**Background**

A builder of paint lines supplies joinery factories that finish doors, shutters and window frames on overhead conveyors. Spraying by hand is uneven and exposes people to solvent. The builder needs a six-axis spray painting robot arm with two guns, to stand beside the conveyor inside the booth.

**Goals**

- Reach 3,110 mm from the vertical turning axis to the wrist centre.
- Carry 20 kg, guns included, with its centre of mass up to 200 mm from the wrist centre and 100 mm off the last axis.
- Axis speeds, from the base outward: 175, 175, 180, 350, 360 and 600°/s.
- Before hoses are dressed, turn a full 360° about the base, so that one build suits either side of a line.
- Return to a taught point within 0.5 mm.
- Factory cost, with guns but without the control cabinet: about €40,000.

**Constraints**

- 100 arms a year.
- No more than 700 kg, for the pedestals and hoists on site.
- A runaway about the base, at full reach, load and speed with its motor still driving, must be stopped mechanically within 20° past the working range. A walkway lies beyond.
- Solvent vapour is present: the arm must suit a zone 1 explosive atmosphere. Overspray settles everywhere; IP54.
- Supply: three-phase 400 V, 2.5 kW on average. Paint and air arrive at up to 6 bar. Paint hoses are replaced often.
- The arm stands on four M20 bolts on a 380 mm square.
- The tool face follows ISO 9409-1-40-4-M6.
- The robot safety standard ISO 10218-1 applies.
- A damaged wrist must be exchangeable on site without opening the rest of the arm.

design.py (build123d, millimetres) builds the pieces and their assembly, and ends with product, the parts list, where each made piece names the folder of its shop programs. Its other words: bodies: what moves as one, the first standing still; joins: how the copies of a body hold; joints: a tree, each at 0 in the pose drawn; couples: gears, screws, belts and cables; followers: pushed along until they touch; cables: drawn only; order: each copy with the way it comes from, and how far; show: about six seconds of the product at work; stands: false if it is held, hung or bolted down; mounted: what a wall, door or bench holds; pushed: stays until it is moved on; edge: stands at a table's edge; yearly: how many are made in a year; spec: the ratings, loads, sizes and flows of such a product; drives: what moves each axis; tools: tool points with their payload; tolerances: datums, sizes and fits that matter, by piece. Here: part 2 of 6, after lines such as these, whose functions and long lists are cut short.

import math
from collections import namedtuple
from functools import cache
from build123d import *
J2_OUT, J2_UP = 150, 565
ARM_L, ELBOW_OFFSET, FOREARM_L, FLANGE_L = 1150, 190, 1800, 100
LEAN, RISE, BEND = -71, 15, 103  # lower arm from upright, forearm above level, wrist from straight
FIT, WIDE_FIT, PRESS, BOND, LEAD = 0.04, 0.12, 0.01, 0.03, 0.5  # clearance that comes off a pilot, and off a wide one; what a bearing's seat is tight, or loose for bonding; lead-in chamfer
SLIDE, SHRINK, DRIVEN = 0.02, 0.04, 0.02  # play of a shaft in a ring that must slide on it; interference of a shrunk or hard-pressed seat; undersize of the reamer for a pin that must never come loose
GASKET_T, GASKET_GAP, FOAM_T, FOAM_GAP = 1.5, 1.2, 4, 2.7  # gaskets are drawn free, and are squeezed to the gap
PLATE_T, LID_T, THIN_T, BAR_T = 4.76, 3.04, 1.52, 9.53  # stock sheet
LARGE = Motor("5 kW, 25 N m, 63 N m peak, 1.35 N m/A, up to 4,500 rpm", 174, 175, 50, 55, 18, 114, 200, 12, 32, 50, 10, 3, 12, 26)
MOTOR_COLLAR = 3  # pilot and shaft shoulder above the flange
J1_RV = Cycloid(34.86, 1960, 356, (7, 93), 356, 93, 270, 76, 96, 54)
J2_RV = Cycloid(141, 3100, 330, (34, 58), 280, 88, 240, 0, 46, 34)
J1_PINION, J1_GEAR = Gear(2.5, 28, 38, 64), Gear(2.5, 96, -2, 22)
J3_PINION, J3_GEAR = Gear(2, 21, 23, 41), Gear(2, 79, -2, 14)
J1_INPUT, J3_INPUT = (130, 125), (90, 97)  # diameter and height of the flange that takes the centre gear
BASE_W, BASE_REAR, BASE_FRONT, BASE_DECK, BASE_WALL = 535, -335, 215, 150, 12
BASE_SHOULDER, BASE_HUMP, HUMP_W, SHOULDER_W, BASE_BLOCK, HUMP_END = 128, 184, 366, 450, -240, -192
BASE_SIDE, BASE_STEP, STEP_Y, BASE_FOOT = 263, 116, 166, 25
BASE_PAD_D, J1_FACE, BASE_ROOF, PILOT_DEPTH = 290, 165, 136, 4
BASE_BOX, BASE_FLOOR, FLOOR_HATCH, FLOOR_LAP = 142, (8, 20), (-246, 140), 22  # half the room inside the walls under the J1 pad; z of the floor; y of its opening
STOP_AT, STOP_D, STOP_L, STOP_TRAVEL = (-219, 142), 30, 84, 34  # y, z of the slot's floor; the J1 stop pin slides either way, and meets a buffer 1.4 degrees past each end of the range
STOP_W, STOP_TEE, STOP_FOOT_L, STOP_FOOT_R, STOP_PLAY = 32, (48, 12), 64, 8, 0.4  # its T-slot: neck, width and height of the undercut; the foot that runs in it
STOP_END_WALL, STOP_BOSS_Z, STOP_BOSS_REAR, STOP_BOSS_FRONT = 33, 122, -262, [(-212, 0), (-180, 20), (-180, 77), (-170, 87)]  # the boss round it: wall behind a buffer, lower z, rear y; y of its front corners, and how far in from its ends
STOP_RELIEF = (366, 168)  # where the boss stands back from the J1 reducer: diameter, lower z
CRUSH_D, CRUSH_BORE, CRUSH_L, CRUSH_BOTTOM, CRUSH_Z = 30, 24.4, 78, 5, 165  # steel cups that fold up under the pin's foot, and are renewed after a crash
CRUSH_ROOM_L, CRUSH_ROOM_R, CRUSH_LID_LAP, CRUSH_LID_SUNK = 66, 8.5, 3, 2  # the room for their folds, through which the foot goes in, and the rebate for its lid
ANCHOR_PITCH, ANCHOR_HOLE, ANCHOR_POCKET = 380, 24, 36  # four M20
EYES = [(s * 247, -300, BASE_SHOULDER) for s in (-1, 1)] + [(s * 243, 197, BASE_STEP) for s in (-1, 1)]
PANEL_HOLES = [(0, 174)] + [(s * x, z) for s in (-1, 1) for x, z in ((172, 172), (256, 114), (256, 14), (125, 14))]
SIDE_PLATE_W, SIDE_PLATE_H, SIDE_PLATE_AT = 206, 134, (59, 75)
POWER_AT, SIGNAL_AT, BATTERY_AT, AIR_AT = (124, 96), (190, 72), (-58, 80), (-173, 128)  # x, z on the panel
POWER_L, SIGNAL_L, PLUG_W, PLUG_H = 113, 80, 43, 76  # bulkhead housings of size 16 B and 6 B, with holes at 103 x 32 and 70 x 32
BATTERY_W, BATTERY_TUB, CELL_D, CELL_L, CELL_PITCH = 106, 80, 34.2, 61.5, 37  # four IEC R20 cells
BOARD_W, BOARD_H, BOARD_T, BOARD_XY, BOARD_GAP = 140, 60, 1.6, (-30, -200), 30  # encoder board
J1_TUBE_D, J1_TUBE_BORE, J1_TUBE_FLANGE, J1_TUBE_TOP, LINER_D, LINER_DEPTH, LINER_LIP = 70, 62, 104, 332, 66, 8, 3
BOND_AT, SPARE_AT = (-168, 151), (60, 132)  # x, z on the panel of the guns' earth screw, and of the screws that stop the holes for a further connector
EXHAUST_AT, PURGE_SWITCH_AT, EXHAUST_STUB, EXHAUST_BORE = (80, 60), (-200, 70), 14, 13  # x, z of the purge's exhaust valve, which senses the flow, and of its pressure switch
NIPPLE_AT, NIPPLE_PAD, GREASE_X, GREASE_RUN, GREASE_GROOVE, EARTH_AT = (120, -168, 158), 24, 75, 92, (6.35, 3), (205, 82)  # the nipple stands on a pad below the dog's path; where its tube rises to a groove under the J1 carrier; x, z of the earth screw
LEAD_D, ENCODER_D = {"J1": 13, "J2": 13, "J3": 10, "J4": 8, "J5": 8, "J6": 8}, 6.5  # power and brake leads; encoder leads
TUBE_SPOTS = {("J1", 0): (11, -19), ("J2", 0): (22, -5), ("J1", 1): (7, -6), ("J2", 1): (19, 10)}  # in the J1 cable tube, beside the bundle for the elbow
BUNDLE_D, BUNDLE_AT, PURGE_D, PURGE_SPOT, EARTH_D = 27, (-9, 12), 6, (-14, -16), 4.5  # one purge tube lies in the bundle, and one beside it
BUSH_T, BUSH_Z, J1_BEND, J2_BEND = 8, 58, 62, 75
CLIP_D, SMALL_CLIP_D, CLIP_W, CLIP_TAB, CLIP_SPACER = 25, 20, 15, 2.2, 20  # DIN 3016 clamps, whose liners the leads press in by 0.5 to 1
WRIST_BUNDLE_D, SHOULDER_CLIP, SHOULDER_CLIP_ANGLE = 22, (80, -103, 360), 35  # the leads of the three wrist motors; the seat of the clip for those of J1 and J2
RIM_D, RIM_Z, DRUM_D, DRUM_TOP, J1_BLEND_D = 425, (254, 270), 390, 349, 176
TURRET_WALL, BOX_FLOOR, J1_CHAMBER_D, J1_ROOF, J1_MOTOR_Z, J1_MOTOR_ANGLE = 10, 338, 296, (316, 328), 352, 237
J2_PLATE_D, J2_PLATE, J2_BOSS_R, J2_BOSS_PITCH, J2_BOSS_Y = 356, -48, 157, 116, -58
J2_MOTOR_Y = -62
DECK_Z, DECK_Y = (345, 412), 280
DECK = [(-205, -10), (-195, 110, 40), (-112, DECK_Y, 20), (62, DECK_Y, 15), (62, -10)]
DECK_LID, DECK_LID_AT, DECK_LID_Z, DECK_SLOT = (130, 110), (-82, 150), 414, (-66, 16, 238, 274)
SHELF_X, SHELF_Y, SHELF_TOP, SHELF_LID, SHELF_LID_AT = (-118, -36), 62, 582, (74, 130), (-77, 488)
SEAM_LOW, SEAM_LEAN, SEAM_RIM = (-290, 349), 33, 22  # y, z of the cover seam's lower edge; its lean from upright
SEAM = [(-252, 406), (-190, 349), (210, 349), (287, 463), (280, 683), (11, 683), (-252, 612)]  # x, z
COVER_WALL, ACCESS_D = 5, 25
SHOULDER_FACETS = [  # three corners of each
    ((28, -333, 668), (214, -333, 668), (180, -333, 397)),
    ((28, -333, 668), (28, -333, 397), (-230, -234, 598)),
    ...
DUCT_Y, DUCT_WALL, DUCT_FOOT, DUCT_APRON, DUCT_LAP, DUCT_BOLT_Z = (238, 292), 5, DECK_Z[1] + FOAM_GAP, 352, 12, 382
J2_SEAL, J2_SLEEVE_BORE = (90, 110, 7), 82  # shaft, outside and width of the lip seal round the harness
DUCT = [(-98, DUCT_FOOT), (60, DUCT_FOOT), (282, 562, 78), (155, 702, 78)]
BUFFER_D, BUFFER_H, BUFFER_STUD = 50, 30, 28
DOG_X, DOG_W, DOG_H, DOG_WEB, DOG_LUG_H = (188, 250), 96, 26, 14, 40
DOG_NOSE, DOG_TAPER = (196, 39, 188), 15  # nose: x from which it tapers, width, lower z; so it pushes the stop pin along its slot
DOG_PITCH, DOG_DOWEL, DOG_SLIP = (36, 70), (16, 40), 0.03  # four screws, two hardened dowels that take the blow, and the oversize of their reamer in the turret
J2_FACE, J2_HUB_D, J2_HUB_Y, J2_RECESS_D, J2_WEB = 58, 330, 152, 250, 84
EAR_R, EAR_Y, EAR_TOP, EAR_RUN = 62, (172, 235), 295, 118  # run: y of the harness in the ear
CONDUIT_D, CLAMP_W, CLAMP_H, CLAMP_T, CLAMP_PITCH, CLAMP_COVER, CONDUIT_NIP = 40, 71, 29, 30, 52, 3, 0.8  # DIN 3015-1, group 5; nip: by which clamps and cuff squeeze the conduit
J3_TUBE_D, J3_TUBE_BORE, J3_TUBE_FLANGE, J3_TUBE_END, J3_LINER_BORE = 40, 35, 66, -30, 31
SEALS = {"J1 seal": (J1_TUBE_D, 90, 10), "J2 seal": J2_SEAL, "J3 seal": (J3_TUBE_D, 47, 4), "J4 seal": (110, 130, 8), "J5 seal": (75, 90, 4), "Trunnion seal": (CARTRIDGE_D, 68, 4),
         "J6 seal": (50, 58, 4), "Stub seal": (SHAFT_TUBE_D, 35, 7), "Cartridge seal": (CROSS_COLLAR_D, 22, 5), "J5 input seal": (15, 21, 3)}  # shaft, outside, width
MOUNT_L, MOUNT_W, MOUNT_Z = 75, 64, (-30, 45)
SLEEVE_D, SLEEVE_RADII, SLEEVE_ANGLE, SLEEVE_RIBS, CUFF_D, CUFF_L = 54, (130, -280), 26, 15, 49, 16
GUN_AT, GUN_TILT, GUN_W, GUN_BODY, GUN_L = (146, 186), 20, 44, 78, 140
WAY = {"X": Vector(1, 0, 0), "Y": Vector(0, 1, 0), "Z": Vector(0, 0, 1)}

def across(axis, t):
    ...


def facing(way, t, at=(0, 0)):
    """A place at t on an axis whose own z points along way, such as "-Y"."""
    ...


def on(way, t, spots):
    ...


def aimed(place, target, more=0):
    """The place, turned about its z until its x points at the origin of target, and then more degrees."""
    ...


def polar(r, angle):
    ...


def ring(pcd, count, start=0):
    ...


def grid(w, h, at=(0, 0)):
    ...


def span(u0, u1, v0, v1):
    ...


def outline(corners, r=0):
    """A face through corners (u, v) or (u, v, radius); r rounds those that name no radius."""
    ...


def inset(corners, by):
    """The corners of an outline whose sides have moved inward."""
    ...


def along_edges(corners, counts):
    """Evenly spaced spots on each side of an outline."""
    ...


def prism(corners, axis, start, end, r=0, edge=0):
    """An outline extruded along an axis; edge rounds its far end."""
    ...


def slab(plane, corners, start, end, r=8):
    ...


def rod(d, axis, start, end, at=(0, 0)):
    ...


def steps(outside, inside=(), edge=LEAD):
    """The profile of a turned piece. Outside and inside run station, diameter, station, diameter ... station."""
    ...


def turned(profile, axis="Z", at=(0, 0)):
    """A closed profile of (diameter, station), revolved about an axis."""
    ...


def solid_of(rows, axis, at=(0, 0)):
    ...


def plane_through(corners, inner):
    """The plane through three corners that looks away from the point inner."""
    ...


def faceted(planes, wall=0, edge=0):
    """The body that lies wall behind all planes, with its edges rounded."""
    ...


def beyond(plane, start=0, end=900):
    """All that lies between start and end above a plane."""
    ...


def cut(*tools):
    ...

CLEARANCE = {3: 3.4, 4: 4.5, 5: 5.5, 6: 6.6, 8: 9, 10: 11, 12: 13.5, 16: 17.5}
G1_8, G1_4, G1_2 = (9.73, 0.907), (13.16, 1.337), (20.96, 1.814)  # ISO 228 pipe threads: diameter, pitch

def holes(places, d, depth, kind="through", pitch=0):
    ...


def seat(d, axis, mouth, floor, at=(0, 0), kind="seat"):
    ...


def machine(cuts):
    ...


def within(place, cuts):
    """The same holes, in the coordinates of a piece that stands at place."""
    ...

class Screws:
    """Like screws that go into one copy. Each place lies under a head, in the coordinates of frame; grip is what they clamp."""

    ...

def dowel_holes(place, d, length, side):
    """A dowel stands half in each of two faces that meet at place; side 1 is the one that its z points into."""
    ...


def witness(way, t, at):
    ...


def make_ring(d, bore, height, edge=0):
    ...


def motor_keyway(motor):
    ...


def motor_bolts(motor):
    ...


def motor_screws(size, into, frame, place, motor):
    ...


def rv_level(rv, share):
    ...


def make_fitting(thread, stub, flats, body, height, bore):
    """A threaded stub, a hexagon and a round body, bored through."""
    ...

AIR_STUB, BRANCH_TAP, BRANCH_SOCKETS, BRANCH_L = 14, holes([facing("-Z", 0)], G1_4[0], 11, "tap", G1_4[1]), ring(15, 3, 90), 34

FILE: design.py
def make_air_branch():
    """It is screwed on the inner end of the air inlet, and takes three tubes."""
    with BuildPart() as branch:
        with BuildSketch():
            RegularPolygon(8.5, 6, major_radius=False)
        extrude(amount=20)
        add([rod(12.4, "Z", 19, BRANCH_L, at) for at in BRANCH_SOCKETS])
        cut(*[rod(PURGE_D, "Z", BRANCH_L - 10, BRANCH_L, at) for at in BRANCH_SOCKETS])
        machine(BRANCH_TAP)
    return branch.part


SWITCH_L = 32


def make_purge_switch():
    """Its stub leads to the open air, and its body feels the air round it."""
    with BuildPart() as switch:
        add(make_fitting(G1_8[0], 7, 17, 14, 8, 3))
        add(turned(steps((8, 42, SWITCH_L - 8, 12, SWITCH_L), edge=1)))
    return switch.part


def make_screw_plug():
    with BuildPart() as plug:  # DIN 908 M16 x 1.5
        add(turned(steps((-12, 16, 0, 21, 3))))
        with BuildSketch(Plane.XY.offset(3)):
            RegularPolygon(4, 6, major_radius=False)
        extrude(amount=-7.5, mode=Mode.SUBTRACT)
    return plug.part


def make_grease_plug():
    with BuildPart() as plug:  # DIN 906 M8 x 1
        add(turned(steps((-8, 8, 0))))
        with BuildSketch():
            RegularPolygon(2, 6, major_radius=False)
        extrude(amount=-4, mode=Mode.SUBTRACT)
    return plug.part


def make_lock_nut():
    with BuildPart() as nut:  # ISO 4035 M6
        with BuildSketch():
            RegularPolygon(5, 6, major_radius=False)
            Circle(3, mode=Mode.SUBTRACT)
        extrude(amount=3)
        add(solid_of([(10, 0), (11.6, 0.6), (11.6, 2.4), (10, 3)], "Z"), mode=Mode.INTERSECT)
    return nut.part


def make_earth_terminal():
    """A crimp ring terminal, whose wire leaves along +x."""
    with BuildPart() as terminal:
        add([rod(12, "Z", 0, 1), prism(span(0, 13, -2.4, 2.4), "Z", 0, 1), rod(5.6, "X", 12.2, 14, (0, 2.8)), rod(6.7, "X", 13, 26.5, (0, 2.8))])
        cut(rod(6.4, "Z", 0, 1), rod(5, "X", 19, 26.5, (0, 2.8)))
    return terminal.part


def clip_rise(d):
    """From a cable clamp's seat to the bundle's axis."""
    return d / 2 + 2.8


def clip_hole(d):
    return d / 2 + 10


def make_clip_band(d):
    """The steel band of a cable clamp; the bundle runs along y."""
    rise = clip_rise(d)
    with BuildPart() as band:
        add([rod(2 * rise, "Y", -CLIP_W / 2, CLIP_W / 2, (0, rise)), prism(span(2, clip_hole(d) + 7, -CLIP_W / 2, CLIP_W / 2), "Z", 0, CLIP_TAB)])
        cut(rod(2 * rise - 2, "Y", -CLIP_W, CLIP_W, (0, rise)), rod(6.4, "Z", 0, CLIP_TAB, (clip_hole(d), 0)))
    return band.part


def make_clip_liner(d):
    with BuildPart() as liner:
        add(turned(steps((-CLIP_W / 2, 2 * clip_rise(d) - 2, CLIP_W / 2), (-CLIP_W / 2, d, CLIP_W / 2), 0), "Y", (0, clip_rise(d))))
    return liner.part


def make_blanking_plug():
    with BuildPart() as plug:
        add(turned(steps((-6, ACCESS_D + 0.3, 0, ACCESS_D + 4, 1.5), (-6, ACCESS_D - 3, 0, 0, 1.5))))
    return plug.part


def plug_holes(length):
    return grid(32, length - 10)


def plug_insert(length):
    return grid(34, length - 28)


def make_plug_housing(length):
    with BuildPart() as housing:
        add([prism(grid(PLUG_W, length), "Z", 0, 4, r=3), prism(grid(PLUG_W, length - 21), "Z", 4, 28, r=4), prism(plug_insert(length), "Z", -12, 0)])
        machine(holes(on("+Z", 4, plug_holes(length)), CLEARANCE[4], 4))
    return housing.part


def make_plug_hood(length):
    gland = 0.2 * length + 14
    with BuildPart() as hood:
        add(prism(grid(PLUG_W - 0.2, length - 21), "Z", 28, PLUG_H, r=5, edge=4))
        with BuildSketch(Plane.XY.offset(PLUG_H)):
            RegularPolygon(gland / 2, 6, major_radius=False, rotation=30)
        extrude(amount=10)
        add(solid_of([(gland - 2, PLUG_H + 10), (gland - 2, PLUG_H + 24), (gland - 8, PLUG_H + 30)], "Z"))
        for s in (-1, 1):  # locking levers
            lever = span(-PLUG_W / 2 - 2, PLUG_W / 2 + 2, s * (length / 2 - 24), s * (length / 2 - 4))
            add(prism(lever, "Z", 28, 42, r=2))
            add([prism(grid(2, 12, (side * (PLUG_W / 2 + 1), s * (length / 2 - 18))), "Z", 14, 28) for side in (-1, 1)])
    return hood.part


CELLS, BATTERY_LID_SPOTS = grid(CELL_PITCH, CELL_PITCH), ring(BATTERY_W - 13, 2)
CELL_FLOOR = 12 - CELL_L


def make_battery_case(cuts):
    with BuildPart() as case:
        add([prism(grid(BATTERY_W, BATTERY_W), "Z", 0, 5, r=5), prism(grid(BATTERY_TUB, BATTERY_TUB), "Z", CELL_FLOOR - 4, 12, r=8)])
        cut(*[rod(CELL_D + 0.4, "Z", CELL_FLOOR, 12, at) for at in CELLS])
        machine(cuts)
    return case.part


def make_battery_lid(cuts):
    with BuildPart() as lid:
        add(prism(grid(BATTERY_W, BATTERY_W), "Z", 5, 24, r=5, edge=3))
        cut(prism(grid(BATTERY_W - 4, BATTERY_W - 4), "Z", 5, 12, r=3))
        add([rod(11, "Z", 5, 12, at) for at in BATTERY_LID_SPOTS])
        machine(cuts)
    return lid.part


def make_cell():
    with BuildPart() as cell:
        add(turned(steps((0, CELL_D, CELL_L - 1.5, 9.5, CELL_L))))
    return cell.part


def make_clamp_half():
    """Half of a DIN 3015 block clamp; the conduit runs along y, through the origin."""
    with BuildPart() as half:
        add(prism(grid(CLAMP_W, CLAMP_T), "Z", 0, CLAMP_H, r=4))
        cut(rod(CONDUIT_D - CONDUIT_NIP, "Y", -CLAMP_T, CLAMP_T))
        machine(holes(on("+Z", CLAMP_H, ring(CLAMP_PITCH, 2)), CLEARANCE[6], CLAMP_H))
    return half.part


def make_clamp_cover():
    with BuildPart() as cover:
        add(prism(grid(CLAMP_W, CLAMP_T), "Z", CLAMP_H, CLAMP_H + CLAMP_COVER, r=4))
        machine(holes(on("+Z", CLAMP_H + CLAMP_COVER, ring(CLAMP_PITCH, 2)), 7, CLAMP_COVER))
    return cover.part


# ---------------------------------------------------------------- spraying parts
SLEEVE_KNEE = SLEEVE_RADII[0] / (SLEEVE_RADII[0] - SLEEVE_RADII[1])


def on_sleeve(share):
    """A place along the sleeve, which leaves its plate along +z, bends toward -x, and from its knee bends back."""
    place = Pos(0, 0, 6)
    for r, part in zip(SLEEVE_RADII, (min(share / SLEEVE_KNEE, 1), -max(share - SLEEVE_KNEE, 0) / (1 - SLEEVE_KNEE))):
        place *= Pos(-r, 0, 0) * Rot(0, -SLEEVE_ANGLE * part, 0) * Pos(r, 0, 0)
    return place


CUFF_AT = on_sleeve(0.93)


def make_sleeve(cuts):
    with BuildPart() as sleeve:
        for r, start in zip(SLEEVE_RADII, (on_sleeve(0), on_sleeve(SLEEVE_KNEE))):
            with BuildSketch(Plane(start)):
                Circle(SLEEVE_D / 2 - 3)
                Circle(CONDUIT_D / 2, mode=Mode.SUBTRACT)
            revolve(axis=Axis((start * Pos(-r, 0, 0)).position, (0, -r, 0)), revolution_arc=SLEEVE_ANGLE)
        with Locations(*[on_sleeve((k + 0.5) / (SLEEVE_RIBS + 1.5)) for k in range(SLEEVE_RIBS)]):
            add(make_ring(SLEEVE_D, SLEEVE_D - 9, 6, 1.5))
        add(CUFF_AT * make_ring(CUFF_D, CONDUIT_D - CONDUIT_NIP, CUFF_L))
        add(prism(grid(MOUNT_W, MOUNT_W), "Z", 0, 6, r=6) - rod(CONDUIT_D, "Z", 0, 6))
        machine(cuts)
    return sleeve.part


def make_sleeve_band():
    """A worm-drive band, drawn tight on the sleeve's cuff."""
    r, middle = CUFF_D / 2, CUFF_L / 2
    with BuildPart() as band:
        add(turned(steps((2, CUFF_D + 2, CUFF_L - 2), (2, CUFF_D, CUFF_L - 2), 0)))
        add([prism(span(r + 0.5, r + 10, -9, 9), "Z", 2, CUFF_L - 2, r=2), rod(7, "Y", -16, -9, (r + 5.5, middle))])
    return band.part


GUN_HOLES, GUN_PORTS, GUN_PORT_Z = [(16, -12), (56, -12)], [(18, -13), (38, 0), (58, 13)], GUN_W / 2 + 8
GUN_TAPS = holes([facing("+X", GUN_L - 24)], 16, 10, "tap", 1) + holes([facing("-Z", -GUN_W / 2, (36, 0))], 10, 10, "tap", 1)  # for the air cap and the fan valve


def make_gun_body():
    """It sprays along +x; the elbows for trigger air, atomising air and paint look back along -x."""
    with BuildPart() as gun:
        add(prism(grid(GUN_W, GUN_W), "X", 0, GUN_BODY, r=5, edge=3))
        add(turned(steps((-24, 16, -12, 38, 0)), "X"))  # needle piston and its stroke knob
        add(turned(steps((GUN_BODY, 32, GUN_BODY + 12, 22, GUN_L - 24)), "X"))
        for x, y in GUN_PORTS:
            add([rod(12, "Z", GUN_W / 2 - 2, GUN_PORT_Z + 6, (x, y)), rod(11, "X", x - 16, x, (y, GUN_PORT_Z))])
            cut(rod(6, "X", x - 16, x - 6, (y, GUN_PORT_Z)))
        machine(holes(on("+Y", GUN_W / 2, GUN_HOLES), CLEARANCE[5], GUN_W) + GUN_TAPS)
    return gun.part


def make_gun_cap():
    with BuildPart() as cap:
        add(solid_of([(30, GUN_L - 24), (32, GUN_L - 22), (32, GUN_L - 10), (22, GUN_L - 6), (6, GUN_L - 5)], "X"))
        add([solid_of([(9, GUN_L - 9), (5, GUN_L)], "X", (0, z)) for z in (-10, 10)])  # air horns
        add(GUN_TAPS[0].place * rod(GUN_TAPS[0].d, "Z", -8, 0))
    return cap.part


def make_gun_valve():
    with BuildPart() as valve:
        add(prism(span(-4, 62, -14, 14), "Z", -GUN_W / 2, -GUN_W / 2 - 18, r=4, edge=3))
        add(GUN_TAPS[1].place * rod(GUN_TAPS[1].d, "Z", -8, 0))
    return valve.part


def make_regulator(cuts):
    with BuildPart() as regulator:
        add(prism(grid(36, 36), "Z", 0, 20, r=4, edge=2))
        add(turned(steps((20, 22, 30, 18, 40), edge=1)))
        add([rod(11, "X", s * 17, s * 28, (0, 10)) for s in (-1, 1)])
        machine(cuts)
    return regulator.part


# ================================================================ link frames
BASE = TURRET = Location()
SHOULDER = TURRET * Pos(J2_OUT, 0, J2_UP)
ARM = SHOULDER * Rot(0, LEAN, 0)
ELBOW = ARM * Pos(0, 0, ARM_L) * Rot(0, -LEAN - RISE, 0)
ROLL = ELBOW * Pos(0, 0, ELBOW_OFFSET)
WRIST = ROLL * Pos(FOREARM_L, 0, 0)
TILT = WRIST * Rot(0, BEND, 0)
TOOL = TILT * Pos(FLANGE_L, 0, 0)


# ================================================================ pieces that several joints share
def make_lid(corners, cuts, r=6, thickness=LID_T):
    with BuildPart() as lid:
        with BuildSketch():
            add(outline(corners, r))
        extrude(amount=thickness)
        machine(cuts)
    return lid.part


def make_turned(profile, axis, cuts=()):
    with BuildPart() as piece:
        add(turned(profile, axis))
        machine(cuts)
    return piece.part


def make_machined(body, cuts):
    with BuildPart() as piece:
        add(body)
        machine(cuts)
    return piece.part


def tip_d(gear):
    return gear.module * (gear.teeth + 2)


def centres(pinion, gear):
    return pinion.module * (pinion.teeth + gear.teeth) / 2


def tooth_gap(gear):
    """The gap between two 20 degree involute teeth; a tooth stands on +x."""
    pitch_r, involute = gear.module * gear.teeth / 2, lambda a: math.tan(a) - a
    base, root, out = pitch_r * math.cos(math.radians(20)), pitch_r - 1.25 * gear.module, pitch_r + gear.module + 0.2
    half = lambda r: math.degrees((math.pi * gear.module / 2 + gear.backlash) / (2 * pitch_r) - involute(math.radians(20)) + involute(math.acos(min(base / r, 1))))
    low = max(base, root)
    point = lambda r, side: polar(r, 180 / gear.teeth + side * half(r))
    with BuildPart() as gap:
        with BuildSketch(Plane.XY.offset(gear.start)):
            with BuildLine():
                for side in (-1, 1):
                    ThreePointArc(point(low, side), point((low + out) / 2, side), point(out, side))
                    if root < low:
                        Line(point(root, side), point(low, side))
                for r in (root, out):
                    Line(point(r, -1), point(r, 1))
            make_face()
        extrude(amount=gear.end - gear.start, dir=WAY["Z"])
    return gap.part


def make_gear(gear, blank, cuts=(), keyway=None):
    with BuildPart() as piece:
        add(turned(blank))
        with PolarLocations(0, gear.teeth):
            add(tooth_gap(gear), mode=Mode.SUBTRACT)
        if keyway:
            with BuildSketch():
                Rectangle(*keyway[::-1], align=(Align.MIN, Align.CENTER))
            extrude(amount=gear.end, mode=Mode.SUBTRACT)
        machine(cuts)
    return piece.part


def pinion_blank(gear, motor, hub, floor):
    """A pinion bears on the motor shaft's shoulder; its end washer lies at floor."""
    inside = (MOTOR_COLLAR, motor.shaft, floor, motor.shaft + 8, gear.end) if floor < gear.end else (MOTOR_COLLAR, motor.shaft, floor)
    return steps((MOTOR_COLLAR, hub, gear.start, tip_d(gear), gear.end), inside)


def gear_blank(gear, pilot, bore, web, recess):
    return steps((gear.start, tip_d(gear), gear.end), (gear.start, pilot, 0, bore, web, recess, gear.end))


def plain_gear_blank(gear, bore):
    return steps((gear.start, tip_d(gear), gear.end), (gear.start, bore, gear.end))


WASHER_T, LARGE_WASHER_T, EARTH_WASHER_T, DOWEL, SMALL_DOWEL, PLATE_DOWEL = 3, 5, 0.7, (10, 24), (6, 12), (8, 28)


def end_screw(size, into, place, motor, floor, washer=WASHER_T):
    return Screws(size, into, place, [Pos(0, 0, floor + washer)], floor + washer - motor.stub)


def earth_screw(into, frame, place):
    return Screws("M6x10", into, frame, [place * Pos(0, 0, EARTH_WASHER_T + 1)], EARTH_WASHER_T + 1)


def nipple_hole(place, passage):
    return holes([place], 10, 8, "tap", 1) + holes([place], 6, passage)


def port(place, passage):
    """A grease way behind a flush plug; a nipple takes the plug's place while the room is filled."""
    return holes([place], 8, 12, "tap", 1) + holes([place], 6, passage)

def clip_screw(size, into, frame, place, spacer=0, d=CLIP_D):
    return Screws(size, into, frame, [place * Pos(clip_hole(d), 0, CLIP_TAB)], CLIP_TAB + spacer, "ISO7380")


# ================================================================ base
REAR_OUTLINE = [(s * x, z) for s in (1, -1) for x, z in [(BASE_W / 2, 0), (BASE_W / 2, BASE_SHOULDER), (SHOULDER_W / 2, BASE_SHOULDER), (HUMP_W / 2, BASE_HUMP)][::s]]
PANEL_AT = facing("-Y", BASE_REAR - GASKET_GAP)
POWER_PLUG_AT, SIGNAL_PLUG_AT, BATTERY_BOX_AT, AIR_INLET_AT = (PANEL_AT * Pos(*at, PLATE_T) for at in (POWER_AT, SIGNAL_AT, BATTERY_AT, AIR_AT))
SIDE_PLATES_AT = [facing(way, s * (BASE_SIDE + GASKET_GAP), SIDE_PLATE_AT) for way, s in (("+X", 1), ("-X", -1))]
SIDE_PLATE_HOLES = on("+Z", LID_T, grid(SIDE_PLATE_W - 20, SIDE_PLATE_H - 20))
BOARD_AT, BOARD_HOLES = facing("-Z", BASE_ROOF - BOARD_GAP, BOARD_XY) * Rot(0, 0, 180), grid(BOARD_W - 10, BOARD_H - 10)
HUMP_TOP = BASE_HUMP - 1
BASE_NIPPLE_AT, GREASE_TUBE_AT = Pos(*NIPPLE_AT), on("-Z", BASE_ROOF, [NIPPLE_AT[:2], (GREASE_X, 0)])
STOP_PLACE, STOP_END = Pos(0, *STOP_AT), STOP_TRAVEL + STOP_FOOT_L / 2 + CRUSH_L
STOP_BOSS = [(s * (STOP_END + STOP_END_WALL - by), y) for s in (1, -1) for y, by in [(STOP_BOSS_REAR, 0), *STOP_BOSS_FRONT][::s]]
CRUSH_AT = [facing(way, s * STOP_END, (STOP_AT[0], CRUSH_Z)) for way, s in (("+X", 1), ("-X", -1))]
CRUSH_ROOMS_AT, CRUSH_ROOM = [Pos(s * (STOP_END - CRUSH_ROOM_L / 2), STOP_AT[0]) for s in (1, -1)], grid(CRUSH_ROOM_L, STOP_TEE[0])
CRUSH_LIDS_AT, CRUSH_REBATE = [at * Pos(0, 0, HUMP_TOP - CRUSH_LID_SUNK) for at in CRUSH_ROOMS_AT], inset(CRUSH_ROOM, -CRUSH_LID_LAP)
FLOOR_OPENING = span(2 - BASE_BOX, BASE_BOX - 2, *FLOOR_HATCH)
FLOOR_OUTLINE, FLOOR_AT = inset(FLOOR_OPENING, -FLOOR_LAP), Pos(0, 0, BASE_FLOOR[0] - GASKET_GAP - LID_T)
FLOOR_SPOTS = inset(FLOOR_OPENING, -FLOOR_LAP / 2) + along_edges(inset(FLOOR_OPENING, -FLOOR_LAP / 2), (3, 5, 3, 5))
BUSH_AT, EXHAUST_PLACE, PURGE_SWITCH_PLACE = facing("-Y", -BASE_BOX, (0, BUSH_Z)), facing("+Y", BASE_FRONT, EXHAUST_AT), facing("-Y", BASE_BLOCK - BASE_WALL, PURGE_SWITCH_AT)
AIR_BRANCH_AT, BOND_PLACE = AIR_INLET_AT * Pos(0, 0, -PLATE_T) * Rot(180, 0, 0), PANEL_AT * Pos(*BOND_AT, PLATE_T)
EARTH_PLACE = facing("-Y", BASE_BLOCK - BASE_WALL, EARTH_AT) * Rot(0, 0, 180)
J1_AT, J1_DOWEL_AT, J1_TUBE_SEAT = Pos(0, 0, J1_FACE), Pos(110, 0, J1_FACE), BASE_ROOF + 3

PANEL_SCREWS = Screws("M6x16", "Base-1", BASE, [PANEL_AT * p for p in on("+Z", PLATE_T, PANEL_HOLES)], PLATE_T + GASKET_GAP)
PLUG_SCREWS = Screws("M4x10", "Connector panel-1", BASE, [at * p for at, length in ((POWER_PLUG_AT, POWER_L), (SIGNAL_PLUG_AT, SIGNAL_L)) for p in on("+Z", 4, plug_holes(length))], 4)
BATTERY_SCREWS = Screws("M4x10", "Connector panel-1", BASE, [BATTERY_BOX_AT * p for p in on("+Z", 5, grid(BATTERY_W - 14, BATTERY_W - 14))], 5)
SPARE_SCREWS = Screws("M4x6", "Connector panel-1", BASE, [PANEL_AT * p for p in on("+Z", PLATE_T, [*grid(28, 32, SPARE_AT), (SPARE_AT[0], SPARE_AT[1] + 24)])], 0, "ISO7380")
BATTERY_LID_SCREWS = Screws("M4x20", "Connector panel-1", BASE, [BATTERY_BOX_AT * p for p in on("+Z", 15, BATTERY_LID_SPOTS)], 15)
EARTH_SCREW, BOND_SCREW = earth_screw("Base-1", BASE, EARTH_PLACE), earth_screw("Connector panel-1", BASE, BOND_PLACE)
FLOOR_SCREWS = Screws("M6x12", "Base-1", BASE, on("-Z", FLOOR_AT.position.Z, FLOOR_SPOTS), LID_T + GASKET_GAP, "ISO7380")
BOARD_SCREWS = Screws("M3x8", "Base-1", BASE, [BOARD_AT * p for p in on("+Z", BOARD_T, BOARD_HOLES)], BOARD_T)
SIDE_SCREWS = [Screws("M6x12", "Base-1", BASE, [at * p for p in SIDE_PLATE_HOLES], LID_T + GASKET_GAP) for at in SIDE_PLATES_AT]
CRUSH_SCREWS = [Screws("M5x40", f"Crush buffer-{k + 1}", BASE, [at * Pos(0, 0, STOP_END_WALL)], STOP_END_WALL, "ISO10642") for k, at in enumerate(CRUSH_AT)]
J1_CARRIER_SCREWS = Screws("M16x50", "J1 reducer carrier-1", BASE, on("-Z", BASE_ROOF + 1, ring(220, 12, 15)), J1_FACE - BASE_ROOF - 1)
J1_TUBE_SCREWS = Screws("M6x16", "Base-1", BASE, on("-Z", J1_TUBE_SEAT - 6, ring(88, 4, 45)), 6)

BASE_HOLES = [*seat(J1_RV.carrier_d, "Z", J1_FACE + PILOT_DEPTH, J1_FACE), *seat(J1_TUBE_FLANGE, "Z", BASE_ROOF, J1_TUBE_SEAT), *seat(J1_TUBE_D + 1, "Z", J1_FACE, J1_TUBE_SEAT),
              *J1_CARRIER_SCREWS.clear(1), *J1_TUBE_SCREWS.tapped(), *dowel_holes(J1_DOWEL_AT, *DOWEL, -1), *PANEL_SCREWS.tapped(), *SIDE_SCREWS[0].tapped(), *SIDE_SCREWS[1].tapped(),
              *holes(on("-Z", 0, grid(ANCHOR_PITCH, ANCHOR_PITCH)), ANCHOR_HOLE, BASE_FOOT), *holes([Pos(*at) for at in EYES], 12, 24, "tap"), *BOARD_SCREWS.tapped(), *EARTH_SCREW.tapped(),
              *nipple_hole(BASE_NIPPLE_AT, NIPPLE_AT[2] - BASE_ROOF), *holes(GREASE_TUBE_AT, G1_8[0], 8, "tap", G1_8[1]), *holes(GREASE_TUBE_AT[1:], 6, J1_FACE - BASE_ROOF), *FLOOR_SCREWS.tapped(),
              *CRUSH_SCREWS[0].clear(), *CRUSH_SCREWS[1].clear(), *holes([EXHAUST_PLACE], G1_2[0], BASE_WALL, "tap through", G1_2[1]),
              *holes([PURGE_SWITCH_PLACE], G1_8[0], 10, "tap", G1_8[1]), *holes([PURGE_SWITCH_PLACE], 4, BASE_WALL + 8), *witness("+Y", BASE_FRONT, (0, BASE_DECK - 12))]


@cache
def base_casting():
    anchor = ANCHOR_PITCH / 2
    with BuildPart() as base:
        with BuildSketch(across("Y", BASE_REAR)):
            add(outline([(x, z, 5 if z else 0) for x, z in REAR_OUTLINE]))
        extrude(amount=BASE_BLOCK - BASE_REAR, dir=WAY["Y"])
        add(prism(span(-BASE_SIDE, BASE_SIDE, BASE_BLOCK - 12, BASE_FRONT), "Z", 0, BASE_DECK, r=10, edge=5) - prism(span(-BASE_W, BASE_W, BASE_REAR, BASE_BLOCK), "Z", BASE_SHOULDER, BASE_HUMP))
        add(prism(span(-HUMP_W / 2 + 6, HUMP_W / 2 - 6, BASE_BLOCK - 20, HUMP_END), "Z", BASE_SHOULDER, HUMP_TOP, r=12, edge=5))
        add(solid_of([(BASE_PAD_D + 60, BASE_DECK - 1), (BASE_PAD_D + 16, BASE_DECK + 7), (BASE_PAD_D, J1_FACE), (BASE_PAD_D, J1_FACE + PILOT_DEPTH)], "Z"))
        for s in (-1, 1):
            cut(prism(span(s * (anchor - 30), s * BASE_W, BASE_BLOCK + 8, 66 - anchor), "Z", BASE_HUMP + 1, BASE_FOOT, r=16, edge=5),  # rear anchor pocket
                prism(span(s * (anchor - ANCHOR_POCKET), s * (anchor + 30), anchor - ANCHOR_POCKET, BASE_FRONT + 40), "Z", BASE_HUMP, BASE_FOOT, r=16, edge=5),  # front anchor pocket
                prism(span(s * anchor, s * BASE_W, STEP_Y, BASE_FRONT + 40), "Z", BASE_HUMP, BASE_STEP))  # step for the lifting eye
        floor, wall = BASE_FLOOR[1], BASE_BOX + BASE_WALL  # four walls stand under the J1 pad, and run on to the anchors' pockets
        cut(*[prism(room, "Z", floor, BASE_ROOF, r=12) for room in (  # rooms
            span(-BASE_BOX, BASE_BOX, -BASE_BOX, BASE_BOX), span(-BASE_BOX, BASE_BOX, BASE_BLOCK - 30, -wall), span(-BASE_BOX, BASE_BOX, wall, BASE_FRONT - BASE_WALL),
            *[span(s * wall, s * (BASE_SIDE - BASE_WALL), 78 - anchor, BASE_BOX) for s in (-1, 1)])])
        cut(prism([(x, max(z, floor)) for x, z in inset(REAR_OUTLINE, BASE_WALL)], "Y", BASE_REAR + 22, BASE_BLOCK - BASE_WALL, r=6),
            prism(inset(REAR_OUTLINE, 24), "Y", BASE_REAR, BASE_REAR + 23, r=8),
            prism(inset(FLOOR_OUTLINE, -4), "Z", 0, BASE_FLOOR[0], r=16), prism(FLOOR_OPENING, "Z", 0, floor, r=10),
            *[prism(span(-20, 120, 30, 118), "X", s * BASE_SIDE, s * (BASE_SIDE - BASE_WALL - 13), r=12) for s in (-1, 1)])
        cut(rod(60, "X", -wall - 1, wall + 1, (0, 60)), rod(60, "Y", 0, wall + 1, (0, 60)), rod(J1_TUBE_BORE, "Y", -wall - 1, 0, (0, BUSH_Z)),  # windows for the air, the harness and the grease tube
            rod(30, "Y", -wall - 1, 0, (GREASE_X, GREASE_RUN)))
        add(prism(STOP_BOSS, "Z", STOP_BOSS_Z, HUMP_TOP, r=6, edge=4) - rod(STOP_RELIEF[0], "Z", STOP_RELIEF[1], BASE_HUMP))
        add(prism(grid(NIPPLE_PAD, 2 * NIPPLE_PAD, (NIPPLE_AT[0], NIPPLE_AT[1] - NIPPLE_PAD / 2)), "Z", BASE_DECK - 2, NIPPLE_AT[2], r=10))
        add([rod(30, "Z", z - 36, z - 2, (x, y)) for x, y, z in EYES[:2]])
        add([BOARD_AT * solid_of([(16, -BOARD_GAP), (10, 0)], "Z", at) for at in BOARD_HOLES])
    return base.part


def make_base():
    width, depth = GREASE_GROOVE
    with BuildPart() as base:
        add(base_casting())
        machine(BASE_HOLES)
        with BuildSketch(Plane.XY.offset(J1_FACE)):
            SlotCenterPoint((GREASE_X / 2, 0), (0, 0), width)
        extrude(amount=-depth, mode=Mode.SUBTRACT)
        for across_slot, height in ((STOP_W, BASE_HUMP - STOP_AT[1]), STOP_TEE):
            cut(STOP_PLACE * prism(grid(2 * STOP_END - CRUSH_ROOM_L, across_slot), "Z", 0, height))
        cut(*[at * prism(CRUSH_ROOM, "Z", STOP_AT[1], BASE_HUMP, r=CRUSH_ROOM_R) for at in CRUSH_ROOMS_AT])
        cut(*[at * prism(CRUSH_REBATE, "Z", 0, BASE_HUMP - HUMP_TOP + CRUSH_LID_SUNK, r=CRUSH_ROOM_R + CRUSH_LID_LAP) for at in CRUSH_LIDS_AT])
    return base.part


STOP_FOOT, STOP_FOOT_H, STOP_EDGE = grid(STOP_FOOT_L, STOP_TEE[0] - STOP_PLAY), (STOP_TEE[1] - STOP_PLAY, HUMP_TOP - STOP_AT[1]), 1.5  # height of the flanges, and of the neck
CRUSH_BUFFER, CRUSH_THREAD = steps((-CRUSH_L, CRUSH_D, 0), (-CRUSH_L, CRUSH_BORE, -CRUSH_BOTTOM, 0, 0)), within(CRUSH_AT[0], CRUSH_SCREWS[0].tapped(CRUSH_BOTTOM))


def make_j1_stop_pin():
    flange, neck = STOP_FOOT_H
    with BuildPart() as pin:
        add(prism(STOP_FOOT, "Z", 0, neck, r=STOP_FOOT_R))
        cut(*[prism(span(-STOP_FOOT_L, STOP_FOOT_L, s * (STOP_W - STOP_PLAY) / 2, s * STOP_TEE[0]), "Z", flange, neck) for s in (-1, 1)])
        add(rod(STOP_D, "Z", neck, STOP_L))
        chamfer(pin.faces().sort_by(Axis.Z)[-1].edges(), STOP_EDGE)
    return pin.part


def make_crush_buffer():
    return make_turned(CRUSH_BUFFER, "Z", CRUSH_THREAD)


def make_buffer_lid():
    """It keeps paint out of the buffer's room, and the stop pin's foot buckles it out in a crash."""
    return make_lid(inset(CRUSH_REBATE, LEAD), (), CRUSH_ROOM_R + CRUSH_LID_LAP - LEAD, THIN_T)


def make_base_floor():
    return make_lid(FLOOR_OUTLINE, holes(on("+Z", LID_T, FLOOR_SPOTS), CLEARANCE[6], LID_T), 8)


PANEL_OUTLINE = inset(REAR_OUTLINE, 1)
PANEL_WINDOWS = [(grid(35, POWER_L - 27, POWER_AT), 0), (grid(35, SIGNAL_L - 27, SIGNAL_AT), 0), (grid(BATTERY_TUB + 1, BATTERY_TUB + 1, BATTERY_AT), 8)]
PANEL_CUTS = within(PANEL_AT, PANEL_SCREWS.clear() + PLUG_SCREWS.tapped(PLATE_T) + BATTERY_SCREWS.tapped(PLATE_T) + BATTERY_LID_SCREWS.tapped(PLATE_T)
                    + BOND_SCREW.tapped(PLATE_T) + SPARE_SCREWS.tapped(PLATE_T) + holes([AIR_INLET_AT], G1_4[0], PLATE_T, "tap through", G1_4[1]))


def make_connector_panel():
    with BuildPart() as panel:
        with BuildSketch():
            add(outline(PANEL_OUTLINE, 4))
            add([outline(corners, r) for corners, r in PANEL_WINDOWS], mode=Mode.SUBTRACT)
        extrude(amount=PLATE_T)
        machine(PANEL_CUTS)
    return panel.part


def make_encoder_board():
    return make_lid(grid(BOARD_W, BOARD_H), holes(on("+Z", BOARD_T, BOARD_HOLES), 3.2, BOARD_T), 3, BOARD_T)


def make_side_plate():
    return make_lid(grid(SIDE_PLATE_W, SIDE_PLATE_H), holes(SIDE_PLATE_HOLES, CLEARANCE[6], LID_T))


J1_TUBE_FOOT = J1_TUBE_SEAT - 6
J1_TUBE = steps((J1_TUBE_FOOT, J1_TUBE_FLANGE - WIDE_FIT, J1_TUBE_SEAT, J1_TUBE_D, J1_TUBE_TOP),
                (J1_TUBE_FOOT, LINER_D, J1_TUBE_FOOT + LINER_DEPTH, J1_TUBE_BORE, J1_TUBE_TOP - LINER_DEPTH, LINER_D, J1_TUBE_TOP), 0.6)
LINERS_AT = [facing("-Z", J1_TUBE_FOOT), facing("+Z", J1_TUBE_TOP)]  # plastic bell mouths, on which the harness slides


def bell_mouth(d, bore, tube_d):
    """A liner that is pressed into a bore of d, and covers the tube's end."""
    return [(d - 1, -LINER_DEPTH), (d + SHRINK, 0.5 - LINER_DEPTH), (d + SHRINK, 0), (tube_d - 1, 0), (tube_d - 1, LINER_LIP), (bore + 4, LINER_LIP), (bore + 1, 1), (bore, -2), (bore, -LINER_DEPTH)]


LINER, J3_LINER = bell_mouth(LINER_D, J1_TUBE_BORE, J1_TUBE_D), bell_mouth(J3_TUBE_BORE, J3_LINER_BORE, J3_TUBE_D)


def make_tube_liner():
    return make_turned(LINER, "Z")


def make_j1_cable_tube():
    return make_turned(J1_TUBE, "Z", J1_TUBE_SCREWS.clear())


def make_harness_bush():
    """It stays on the harness, and squeezes the leads as it is pushed into the wall behind the J1 pad."""
    leads = [(BUNDLE_AT, BUNDLE_D), (PURGE_SPOT, PURGE_D)] + [(at, ENCODER_D if kind else LEAD_D[joint]) for (joint, kind), at in TUBE_SPOTS.items()]
    with BuildPart() as bush:
        with BuildSketch():
            Circle(J1_TUBE_BORE / 2 + 1.2)
            for (x, y), d in leads:
                with Locations((x, -y)):
                    Circle(d / 2, mode=Mode.SUBTRACT)
        extrude(amount=BUSH_T)
    return bush.part


# ================================================================ turret
J1_SEAT, J1_MOTOR_XY, J2_XZ = J1_FACE + J1_RV.length, polar(centres(J1_PINION, J1_GEAR), J1_MOTOR_ANGLE), (J2_OUT, J2_UP)
J1_MOTOR_AT = facing("-Z", J1_MOTOR_Z, J1_MOTOR_XY)
J1_ROTOR_AT = aimed(J1_MOTOR_AT, J1_AT)
J1_INPUT_AT = aimed(J1_AT, J1_MOTOR_AT, 180 / J1_GEAR.teeth)
J1_GEAR_AT = J1_INPUT_AT * Pos(0, 0, J1_INPUT[1])
J2_CASE_AT, J2_CARRIER_AT = facing("-Y", J2_FACE, J2_XZ), facing("-Y", J2_FACE)
J2_MOTOR_AT, J2_INPUT_AT = facing("+Y", J2_MOTOR_Y, J2_XZ) * Rot(0, 0, 90), J2_CASE_AT * Rot(0, 0, -90)
J2_BOSSES = [(J2_OUT + x, J2_UP + z) for s in (-1, 1) for x, z in ((s * J2_BOSS_PITCH / 2, J2_BOSS_R), (J2_BOSS_R, s * J2_BOSS_PITCH / 2))]
FRONT_BUFFER_AT = SHOULDER * Rot(0, 137, 0) * facing("-X", 131, (42, 208))
REAR_BUFFER_AT = Pos(sum(SHELF_X) / 2, 32, SHELF_TOP)
J1_NIPPLE_AT, J1_DRAIN_AT = (Rot(0, 0, angle) * facing("+X", DRUM_D / 2 + 4, (0, 300)) for angle in (304.5, 147))
J1_VENT_AT = facing("-Y", -214, (-66, 312))  # beside the J1 pinion
J2_NIPPLE_AT, J2_PORT_AT = on("-Y", J2_PLATE, [(J2_OUT + x, J2_UP + z) for x, z in ring(262, 4)[1:3]])  # grease goes in over the motor box, and out under its cover
J2_PASSAGE = J2_FACE - J2_RV.length - 1 - J2_PLATE
DECK_CLIP_AT = Pos(-40, DECK_LID_AT[1], DECK_Z[0] + TURRET_WALL) * Rot(0, 0, 180)
SHOULDER_CLIP_AT = Pos(*SHOULDER_CLIP) * Rot(0, 0, SHOULDER_CLIP_ANGLE)
DECK_LID_PLACE, SHELF_LID_PLACE = Pos(*DECK_LID_AT, DECK_LID_Z + GASKET_GAP), facing("+Y", SHELF_Y + GASKET_GAP, SHELF_LID_AT)
DECK_LID_HOLES, SHELF_LID_HOLES = (on("+Z", LID_T, grid(w - 14, h - 14)) for w, h in (DECK_LID, SHELF_LID))
SEAM_PLANE = Plane((0, *SEAM_LOW), (1, 0, 0), (0, *polar(1, 180 - SEAM_LEAN)))
SHOULDER_COVER_AT = SEAM_PLANE.offset(GASKET_GAP).location
SEAM_OUTLINE = [(x, (z - SEAM_LOW[1]) / math.cos(math.radians(SEAM_LEAN))) for x, z in SEAM]
SHOULDER_PLANES = [plane_through(corners, (50, -250, 550)) for corners in SHOULDER_FACETS] + [Plane(origin=(0, 0, 0), z_dir=(0, 1, 0))]
DUCT_BOLTS = grid(118, 28, (sum(DECK_SLOT[:2]) / 2, DUCT_BOLT_Z))
DUCT_DOWELS_AT = on("+Y", DECK_Y, [(x, DUCT_BOLT_Z) for x, z in DUCT_BOLTS[:2]])  # reamed with the J2 seat and with the sleeve's, they centre the sleeve in its seal
DOG_DOWELS_AT = on("+Z", RIM_Z[0], [((sum(DOG_X) + s * DOG_PITCH[0]) / 2, 0) for s in (-1, 1)])
DUCT_LID_SPOTS = [(p.X, p.Y) for p in (outline(inset(DUCT, 7)).outer_wire() @ (k / 11) for k in range(11)) if p.Y > DUCT_FOOT + 12]
DUCT_DOWEL_DEPTH = PLATE_DOWEL[1] - (DUCT_Y[1] - DECK_Y)
DUCT_LID_AT = facing("-Y", DUCT_Y[1] + GASKET_GAP + LID_T)
J1_WASHER, J3_WASHER = LARGE.stub + 0.5, J3_PINION.end
ROOF_SLOPE = math.atan2(SEAM[-2][1] - SEAM[-1][1], SEAM[-2][0] - SEAM[-1][0])
ACCESS_AT = [Pos(p.X - 1, p.Y, SEAM[-1][1] + (p.X - 1 - SEAM[-1][0]) * math.tan(ROOF_SLOPE)) * Rot(0, -math.degrees(ROOF_SLOPE), 0)  # over the two J1 motor screws that the roof hides
             for p in ((J1_MOTOR_AT * Pos(*at)).position for at in motor_bolts(LARGE)[2:])]

J1_CASE_SCREWS = Screws("M12x100", "Turret-1", TURRET, on("-Z", J1_SEAT - 73, ring(326, 16, J1_MOTOR_ANGLE + 11.25)[1:-1]), 73)
J1_GEAR_SCREWS = Screws("M8x20", "J1 reducer input-1", J1_GEAR_AT, on("+Z", 10, ring(106, 6)), 10)
J1_END_SCREW = end_screw("M12x25", "Large motor rotor-1", J1_ROTOR_AT, LARGE, J1_WASHER, LARGE_WASHER_T)
J2_END_SCREW = Screws("M12x50", "Large motor rotor-2", J2_MOTOR_AT, [Pos(0, 0, LARGE.stub + 31)], 31)  # it draws the input gear against the shaft's shoulder
J2_END_SUNK = J2_FACE - J2_MOTOR_Y - rv_level(J2_RV, 0.31) - LARGE.stub - J2_END_SCREW.grip
J1_MOTOR_SCREWS = motor_screws("M12x35", "Turret-1", TURRET, J1_MOTOR_AT, LARGE)
J2_MOTOR_SCREWS = motor_screws("M12x35", "Turret-1", TURRET, J2_MOTOR_AT, LARGE)
J2_CASE_SCREWS = Screws("M12x45", "Turret-1", TURRET, [J2_CASE_AT * p for p in on("-Z", J2_RV.flange[0], ring(304, 16, 11.25))], J2_RV.flange[1] - J2_RV.flange[0])
DOG_SCREWS = Screws("M12x30", "Turret-1", TURRET, on("-Z", RIM_Z[0] - DOG_WEB, grid(*DOG_PITCH, (sum(DOG_X) / 2, 0))), DOG_WEB)  # class 12.9; sunk, to pass over the stop pin
DECK_LID_SCREWS = Screws("M5x12", "Turret-1", TURRET, [DECK_LID_PLACE * p for p in DECK_LID_HOLES], LID_T + GASKET_GAP, "ISO7380")
SHELF_LID_SCREWS = Screws("M5x12", "Turret-1", TURRET, [SHELF_LID_PLACE * p for p in SHELF_LID_HOLES], LID_T + GASKET_GAP, "ISO7380")
DUCT_SCREWS = Screws("M8x25", "Turret-1", TURRET, on("+Y", DUCT_Y[1], DUCT_BOLTS), DUCT_Y[1] - DECK_Y)
DUCT_LID_SCREWS = Screws("M5x12", "Harness duct-1", TURRET, on("+Y", DUCT_Y[1] + GASKET_GAP + LID_T, DUCT_LID_SPOTS), LID_T + GASKET_GAP, "ISO7380")
SHOULDER_SCREWS = Screws("M5x16", "Turret-1", SHOULDER_COVER_AT, on("+Z", COVER_WALL, along_edges(inset(SEAM_OUTLINE, 8), (1, 4, 2, 3, 3, 2, 2))), COVER_WALL + GASKET_GAP, "ISO7380")
DECK_CLIP_SCREW, SHOULDER_CLIP_SCREW = (clip_screw("M6x12", "Turret-1", TURRET, at) for at in (DECK_CLIP_AT, SHOULDER_CLIP_AT))

TURRET_HOLES = [*seat(J1_RV.flange_d, "Z", RIM_Z[0], J1_SEAT), *J1_CASE_SCREWS.tapped(), *DOG_SCREWS.tapped(), *seat(SEALS["J1 seal"][1], "Z", J1_ROOF[0], J1_ROOF[0] + 10),
                *seat(J2_RV.body_d, "Y", 0, J2_FACE - J2_RV.length - 1, J2_XZ), *seat(LARGE.pilot, "Y", J2_MOTOR_Y, J2_FACE - J2_RV.length - 1, J2_XZ),
                *J2_CASE_SCREWS.tapped(), *holes([p * Pos(0, 0, -J2_CASE_SCREWS.grip) for p in J2_CASE_SCREWS.places], 10.3, 0.2 - J2_PLATE, "drill"), *J2_MOTOR_SCREWS.tapped(),
                *holes(on("-Y", J2_BOSS_Y, J2_BOSSES), 12, 20, "tap"), *DECK_LID_SCREWS.tapped(), *SHELF_LID_SCREWS.tapped(), *DUCT_SCREWS.tapped(), *J1_MOTOR_SCREWS.tapped(),
                *holes([FRONT_BUFFER_AT, REAR_BUFFER_AT], 10, BUFFER_STUD + 3, "tap"), *nipple_hole(J1_NIPPLE_AT, 54),
                *holes([J1_DRAIN_AT, J1_VENT_AT], 16, 15, "tap", 1.5), *holes([J1_DRAIN_AT], 10, 54), *holes([J1_VENT_AT], 10, 34), *holes(ACCESS_AT, ACCESS_D, SEAM_RIM + 4, "drill"), *within(SHOULDER_COVER_AT.inverse(), SHOULDER_SCREWS.tapped()),
                *nipple_hole(J2_NIPPLE_AT, J2_PASSAGE), *port(J2_PORT_AT, J2_PASSAGE), *DECK_CLIP_SCREW.tapped(), *witness("+X", J2_OUT + J2_PLATE_D / 2, (-10, J2_UP)),
                *[hole for at in DOG_DOWELS_AT for hole in dowel_holes(at, DOG_DOWEL[0] + DOG_SLIP, DOG_DOWEL[1], 1)], *holes(DUCT_DOWELS_AT, PLATE_DOWEL[0], DUCT_DOWEL_DEPTH, "ream"), *SHOULDER_CLIP_SCREW.tapped()]
J1_MOTOR_BORE = seat(LARGE.pilot, "Z", J1_MOTOR_Z, J1_MOTOR_Z - 10, J1_MOTOR_XY, "counterbore")


@cache
def turret_casting():
    walls = [(x, BOX_FLOOR if z == SEAM_LOW[1] else z) for x, z in SEAM]
    deck_floor, deck_roof, shelf_x = DECK_Z[0] + TURRET_WALL, DECK_Z[1] - TURRET_WALL, (SHELF_X[0] + 18, SHELF_X[1] - 18)
    with BuildPart() as turret:
        add(solid_of([(RIM_D, RIM_Z[0]), (RIM_D, RIM_Z[1] - 2), (DRUM_D + 8, RIM_Z[1] + 2), (DRUM_D, RIM_Z[1] + 8), (DRUM_D - 4, DRUM_TOP)], "Z"))
        add(solid_of([(LARGE.pilot + 20, RIM_Z[1] - 4), (LARGE.pilot + 26, 300), (J1_BLEND_D, BOX_FLOOR + 4)], "Z", J1_MOTOR_XY))  # the pinion's housing blends into the motor box
        add(prism(walls, "Y", SEAM_LOW[0] - 20, -2, r=8, edge=5) - beyond(SEAM_PLANE))  # motor box
        add([prism(DECK, "Z", DECK_Z[1], DECK_Z[0], edge=8), prism(span(*DOG_X, -DOG_W / 2, DOG_W / 2), "Z", RIM_Z[0], RIM_Z[0] + DOG_LUG_H, r=6, edge=4)])
        add([prism(span(*SHELF_X, -8, SHELF_Y), "Z", DECK_Z[1] - 4, SHELF_TOP, r=4), prism(grid(*DECK_LID, DECK_LID_AT), "Z", deck_roof, DECK_LID_Z, r=6)])
        add([FRONT_BUFFER_AT * rod(BUFFER_D + 6, "Z", -44, 0), J1_NIPPLE_AT * rod(24, "Z", -12, 0), *[at * rod(30, "Z", -depth, 0) for at, depth in ((J1_DRAIN_AT, 12), (J1_VENT_AT, 24))]])
        cut(prism(inset(walls, TURRET_WALL), "Y", SEAM_LOW[0] - 30, -2 - TURRET_WALL, r=8) - beyond(SEAM_PLANE, -20), prism(inset(walls, SEAM_RIM), "Y", SEAM_LOW[0] - 30, -60, r=8))
        cut(prism(inset(DECK, TURRET_WALL), "Z", deck_floor, deck_roof) - [prism(grid(30, 60, (x, DECK_Y + 4)), "Z", *DECK_Z, r=6) for x, z in DUCT_BOLTS[:2]],  # harness rooms
            prism(span(-70, 50, -43, 70), "Z", J1_ROOF[1], deck_roof - 4, r=20), prism(span(*DECK_SLOT), "Z", deck_roof - 10, DECK_Z[1], r=8),
            prism(grid(DECK_LID[0] - 40, DECK_LID[1] - 40, DECK_LID_AT), "Z", deck_roof - 10, DECK_LID_Z, r=10),
            prism(span(*shelf_x, 8, 50), "Z", deck_roof - 10, 450, r=6), prism(span(*shelf_x, 440, 536), "Y", 8, SHELF_Y, r=8))
        with BuildSketch(across("Y", 0)):  # J2 plate and its webs
            with Locations(J2_XZ):
                Circle(J2_PLATE_D / 2)
            add(outline([(152, RIM_Z[1] - 4), (205, RIM_Z[1] - 4), (J2_OUT + 166, J2_UP - 62), (J2_OUT - 104, J2_UP + 143), (-20, 655), (-20, 400), (152, 400)]))
        extrude(amount=J2_PLATE, dir=WAY["Y"])
        cut(prism(span(-40, -20, 500, 630), "Y", J2_PLATE, -2 - TURRET_WALL), FRONT_BUFFER_AT * rod(BUFFER_D + 6, "Z", 0, 2 * BUFFER_H))
        add([rod(28, "Y", J2_PLATE + 2, J2_BOSS_Y, at) for at in J2_BOSSES])
        add([J2_MOTOR_AT * prism(grid(LARGE.side, LARGE.side), "Z", 0, 16, r=16), J1_MOTOR_AT * prism(grid(LARGE.side, LARGE.side - 2), "Z", 0, 10, r=16)])  # motor pads
        add([J1_MOTOR_AT * rod(30, "Z", 4, 34, at) for at in motor_bolts(LARGE) if at[1] > 0])
        add(SHOULDER_CLIP_AT * rod(24, "Z", BOX_FLOOR + 2 - SHOULDER_CLIP[2], 0, (clip_hole(CLIP_D), 0)))
        cut(rod(J1_CHAMBER_D, "Z", RIM_Z[0], J1_ROOF[0]), rod(J1_TUBE_D + 6, "Z", *J1_ROOF), rod(LARGE.pilot + 4, "Z", 278, J1_MOTOR_Z - 10, J1_MOTOR_XY))  # gear chamber
    return turret.part


def make_turret():
    return make_machined(turret_casting(), TURRET_HOLES + J1_MOTOR_BORE)


J1_PINION_BLANK, J1_GEAR_BLANK = pinion_blank(J1_PINION, LARGE, 50, J1_WASHER), gear_blank(J1_GEAR, J1_INPUT[0], J1_RV.bore, 10, 200)


def make_j1_pinion():
    return make_gear(J1_PINION, J1_PINION_BLANK, keyway=motor_keyway(LARGE))


def make_j1_centre_gear():
    return make_gear(J1_GEAR, J1_GEAR_BLANK, J1_GEAR_SCREWS.clear())


DOG_HOLES = DOG_SCREWS.clear(DOG_H - DOG_WEB) + witness("+X", DOG_X[1], (0, DOG_NOSE[2] + 8)) + holes(DOG_DOWELS_AT, DOG_DOWEL[0] - DRIVEN, DOG_DOWEL[1] / 2, "ream")


def make_zero_dog():
    shoulder, width, low = DOG_NOSE
    flank = [(DOG_X[0], width / 2, 6), (shoulder, width / 2), (DOG_X[1], width / 2 - (DOG_X[1] - shoulder) * math.tan(math.radians(DOG_TAPER)))]
    with BuildPart() as dog:
        add(prism(span(*DOG_X, -DOG_W / 2, DOG_W / 2), "Z", RIM_Z[0] - DOG_H, RIM_Z[0], r=6))
        add(prism([(x, -y, *r) for x, y, *r in flank] + flank[::-1], "Z", low, RIM_Z[0] - DOG_H))
        machine(DOG_HOLES)
    return dog.part


def cover_casting(planes, seam, flange):
    """A faceted cover on its flange, with the seam on z = 0."""
    with BuildPart() as cover:
        add(seam.location.inverse() * (faceted(planes, edge=6) & beyond(seam)))
        add(slab(Plane.XY, flange, 0, COVER_WALL))
        cut(seam.location.inverse() * faceted(planes, COVER_WALL, 3))
    return cover.part


def shoulder_cover_casting():
    return cover_casting(SHOULDER_PLANES, SEAM_PLANE, SEAM_OUTLINE)


def make_shoulder_cover():
    return make_machined(shoulder_cover_casting(), SHOULDER_SCREWS.clear())


def make_deck_lid():
    return make_lid(grid(*DECK_LID), holes(DECK_LID_HOLES, CLEARANCE[5], LID_T))


def make_inspection_lid():
    return make_lid(grid(*SHELF_LID), holes(SHELF_LID_HOLES, CLEARANCE[5], LID_T))


DUCT_SLEEVE_SEAT = DUCT_Y[0] + DUCT_WALL - 1
DUCT_HOLES = [*holes([at * Pos(0, 0, DUCT_Y[1] - DECK_Y) for at in DUCT_DOWELS_AT], PLATE_DOWEL[0], DUCT_Y[1] - DECK_Y, "ream"),
              *DUCT_SCREWS.clear(), *DUCT_LID_SCREWS.tapped(), *seat(J2_SEAL[0] + 9, "Y", DUCT_Y[0] + DUCT_WALL, DUCT_SLEEVE_SEAT, J2_XZ, "counterbore"), *seat(J2_SEAL[0] + 0.2, "Y", DUCT_SLEEVE_SEAT, DUCT_Y[0], J2_XZ)]
DUCT_SOLE = span(DECK_SLOT[0] - DUCT_LAP, DECK_SLOT[1] + DUCT_LAP, DECK_SLOT[2] - DUCT_LAP, DECK_Y)


def duct_casting():
    inner = DUCT_Y[0] + DUCT_WALL
    with BuildPart() as duct:
        add(prism(DUCT, "Y", DUCT_Y[1], DUCT_Y[0]))
        add(prism([(DUCT[0][0], DUCT_APRON, 8), (48, DUCT_APRON, 8), (48, DUCT_FOOT + 1), (DUCT[0][0] + 1, DUCT_FOOT + 1)], "Y", DECK_Y, DUCT_Y[1]))
        add(prism(DUCT_SOLE, "Z", DUCT_FOOT, DUCT_FOOT + DUCT_WALL, r=6))
        cut(prism(inset(DUCT, DUCT_WALL), "Y", inner, DUCT_Y[1]) - [rod(14, "Y", DUCT_Y[1] - 16, DUCT_Y[1], at) for at in DUCT_LID_SPOTS])
        cut(prism(span(*DECK_SLOT[:2], inner - 1, DECK_SLOT[3]), "Z", DUCT_FOOT, DUCT_FOOT + DUCT_WALL + 1, r=4))
    return duct.part


def make_harness_duct():
    return make_machined(duct_casting(), DUCT_HOLES)


def make_duct_foot_gasket():
    with BuildPart() as gasket:
        with BuildSketch():
            add(outline(inset(DUCT_SOLE, 0.5), 6))
            add(outline(span(*DECK_SLOT), 8), mode=Mode.SUBTRACT)
        extrude(amount=FOAM_T)
    return gasket.part


DUCT_SLEEVE = steps((EAR_Y[1] - J2_SEAL[2] - 1, J2_SEAL[0], DUCT_SLEEVE_SEAT, J2_SEAL[0] + 8, DUCT_SLEEVE_SEAT + 3), (EAR_Y[1] - J2_SEAL[2] - 1, J2_SLEEVE_BORE, DUCT_SLEEVE_SEAT + 3), 1)
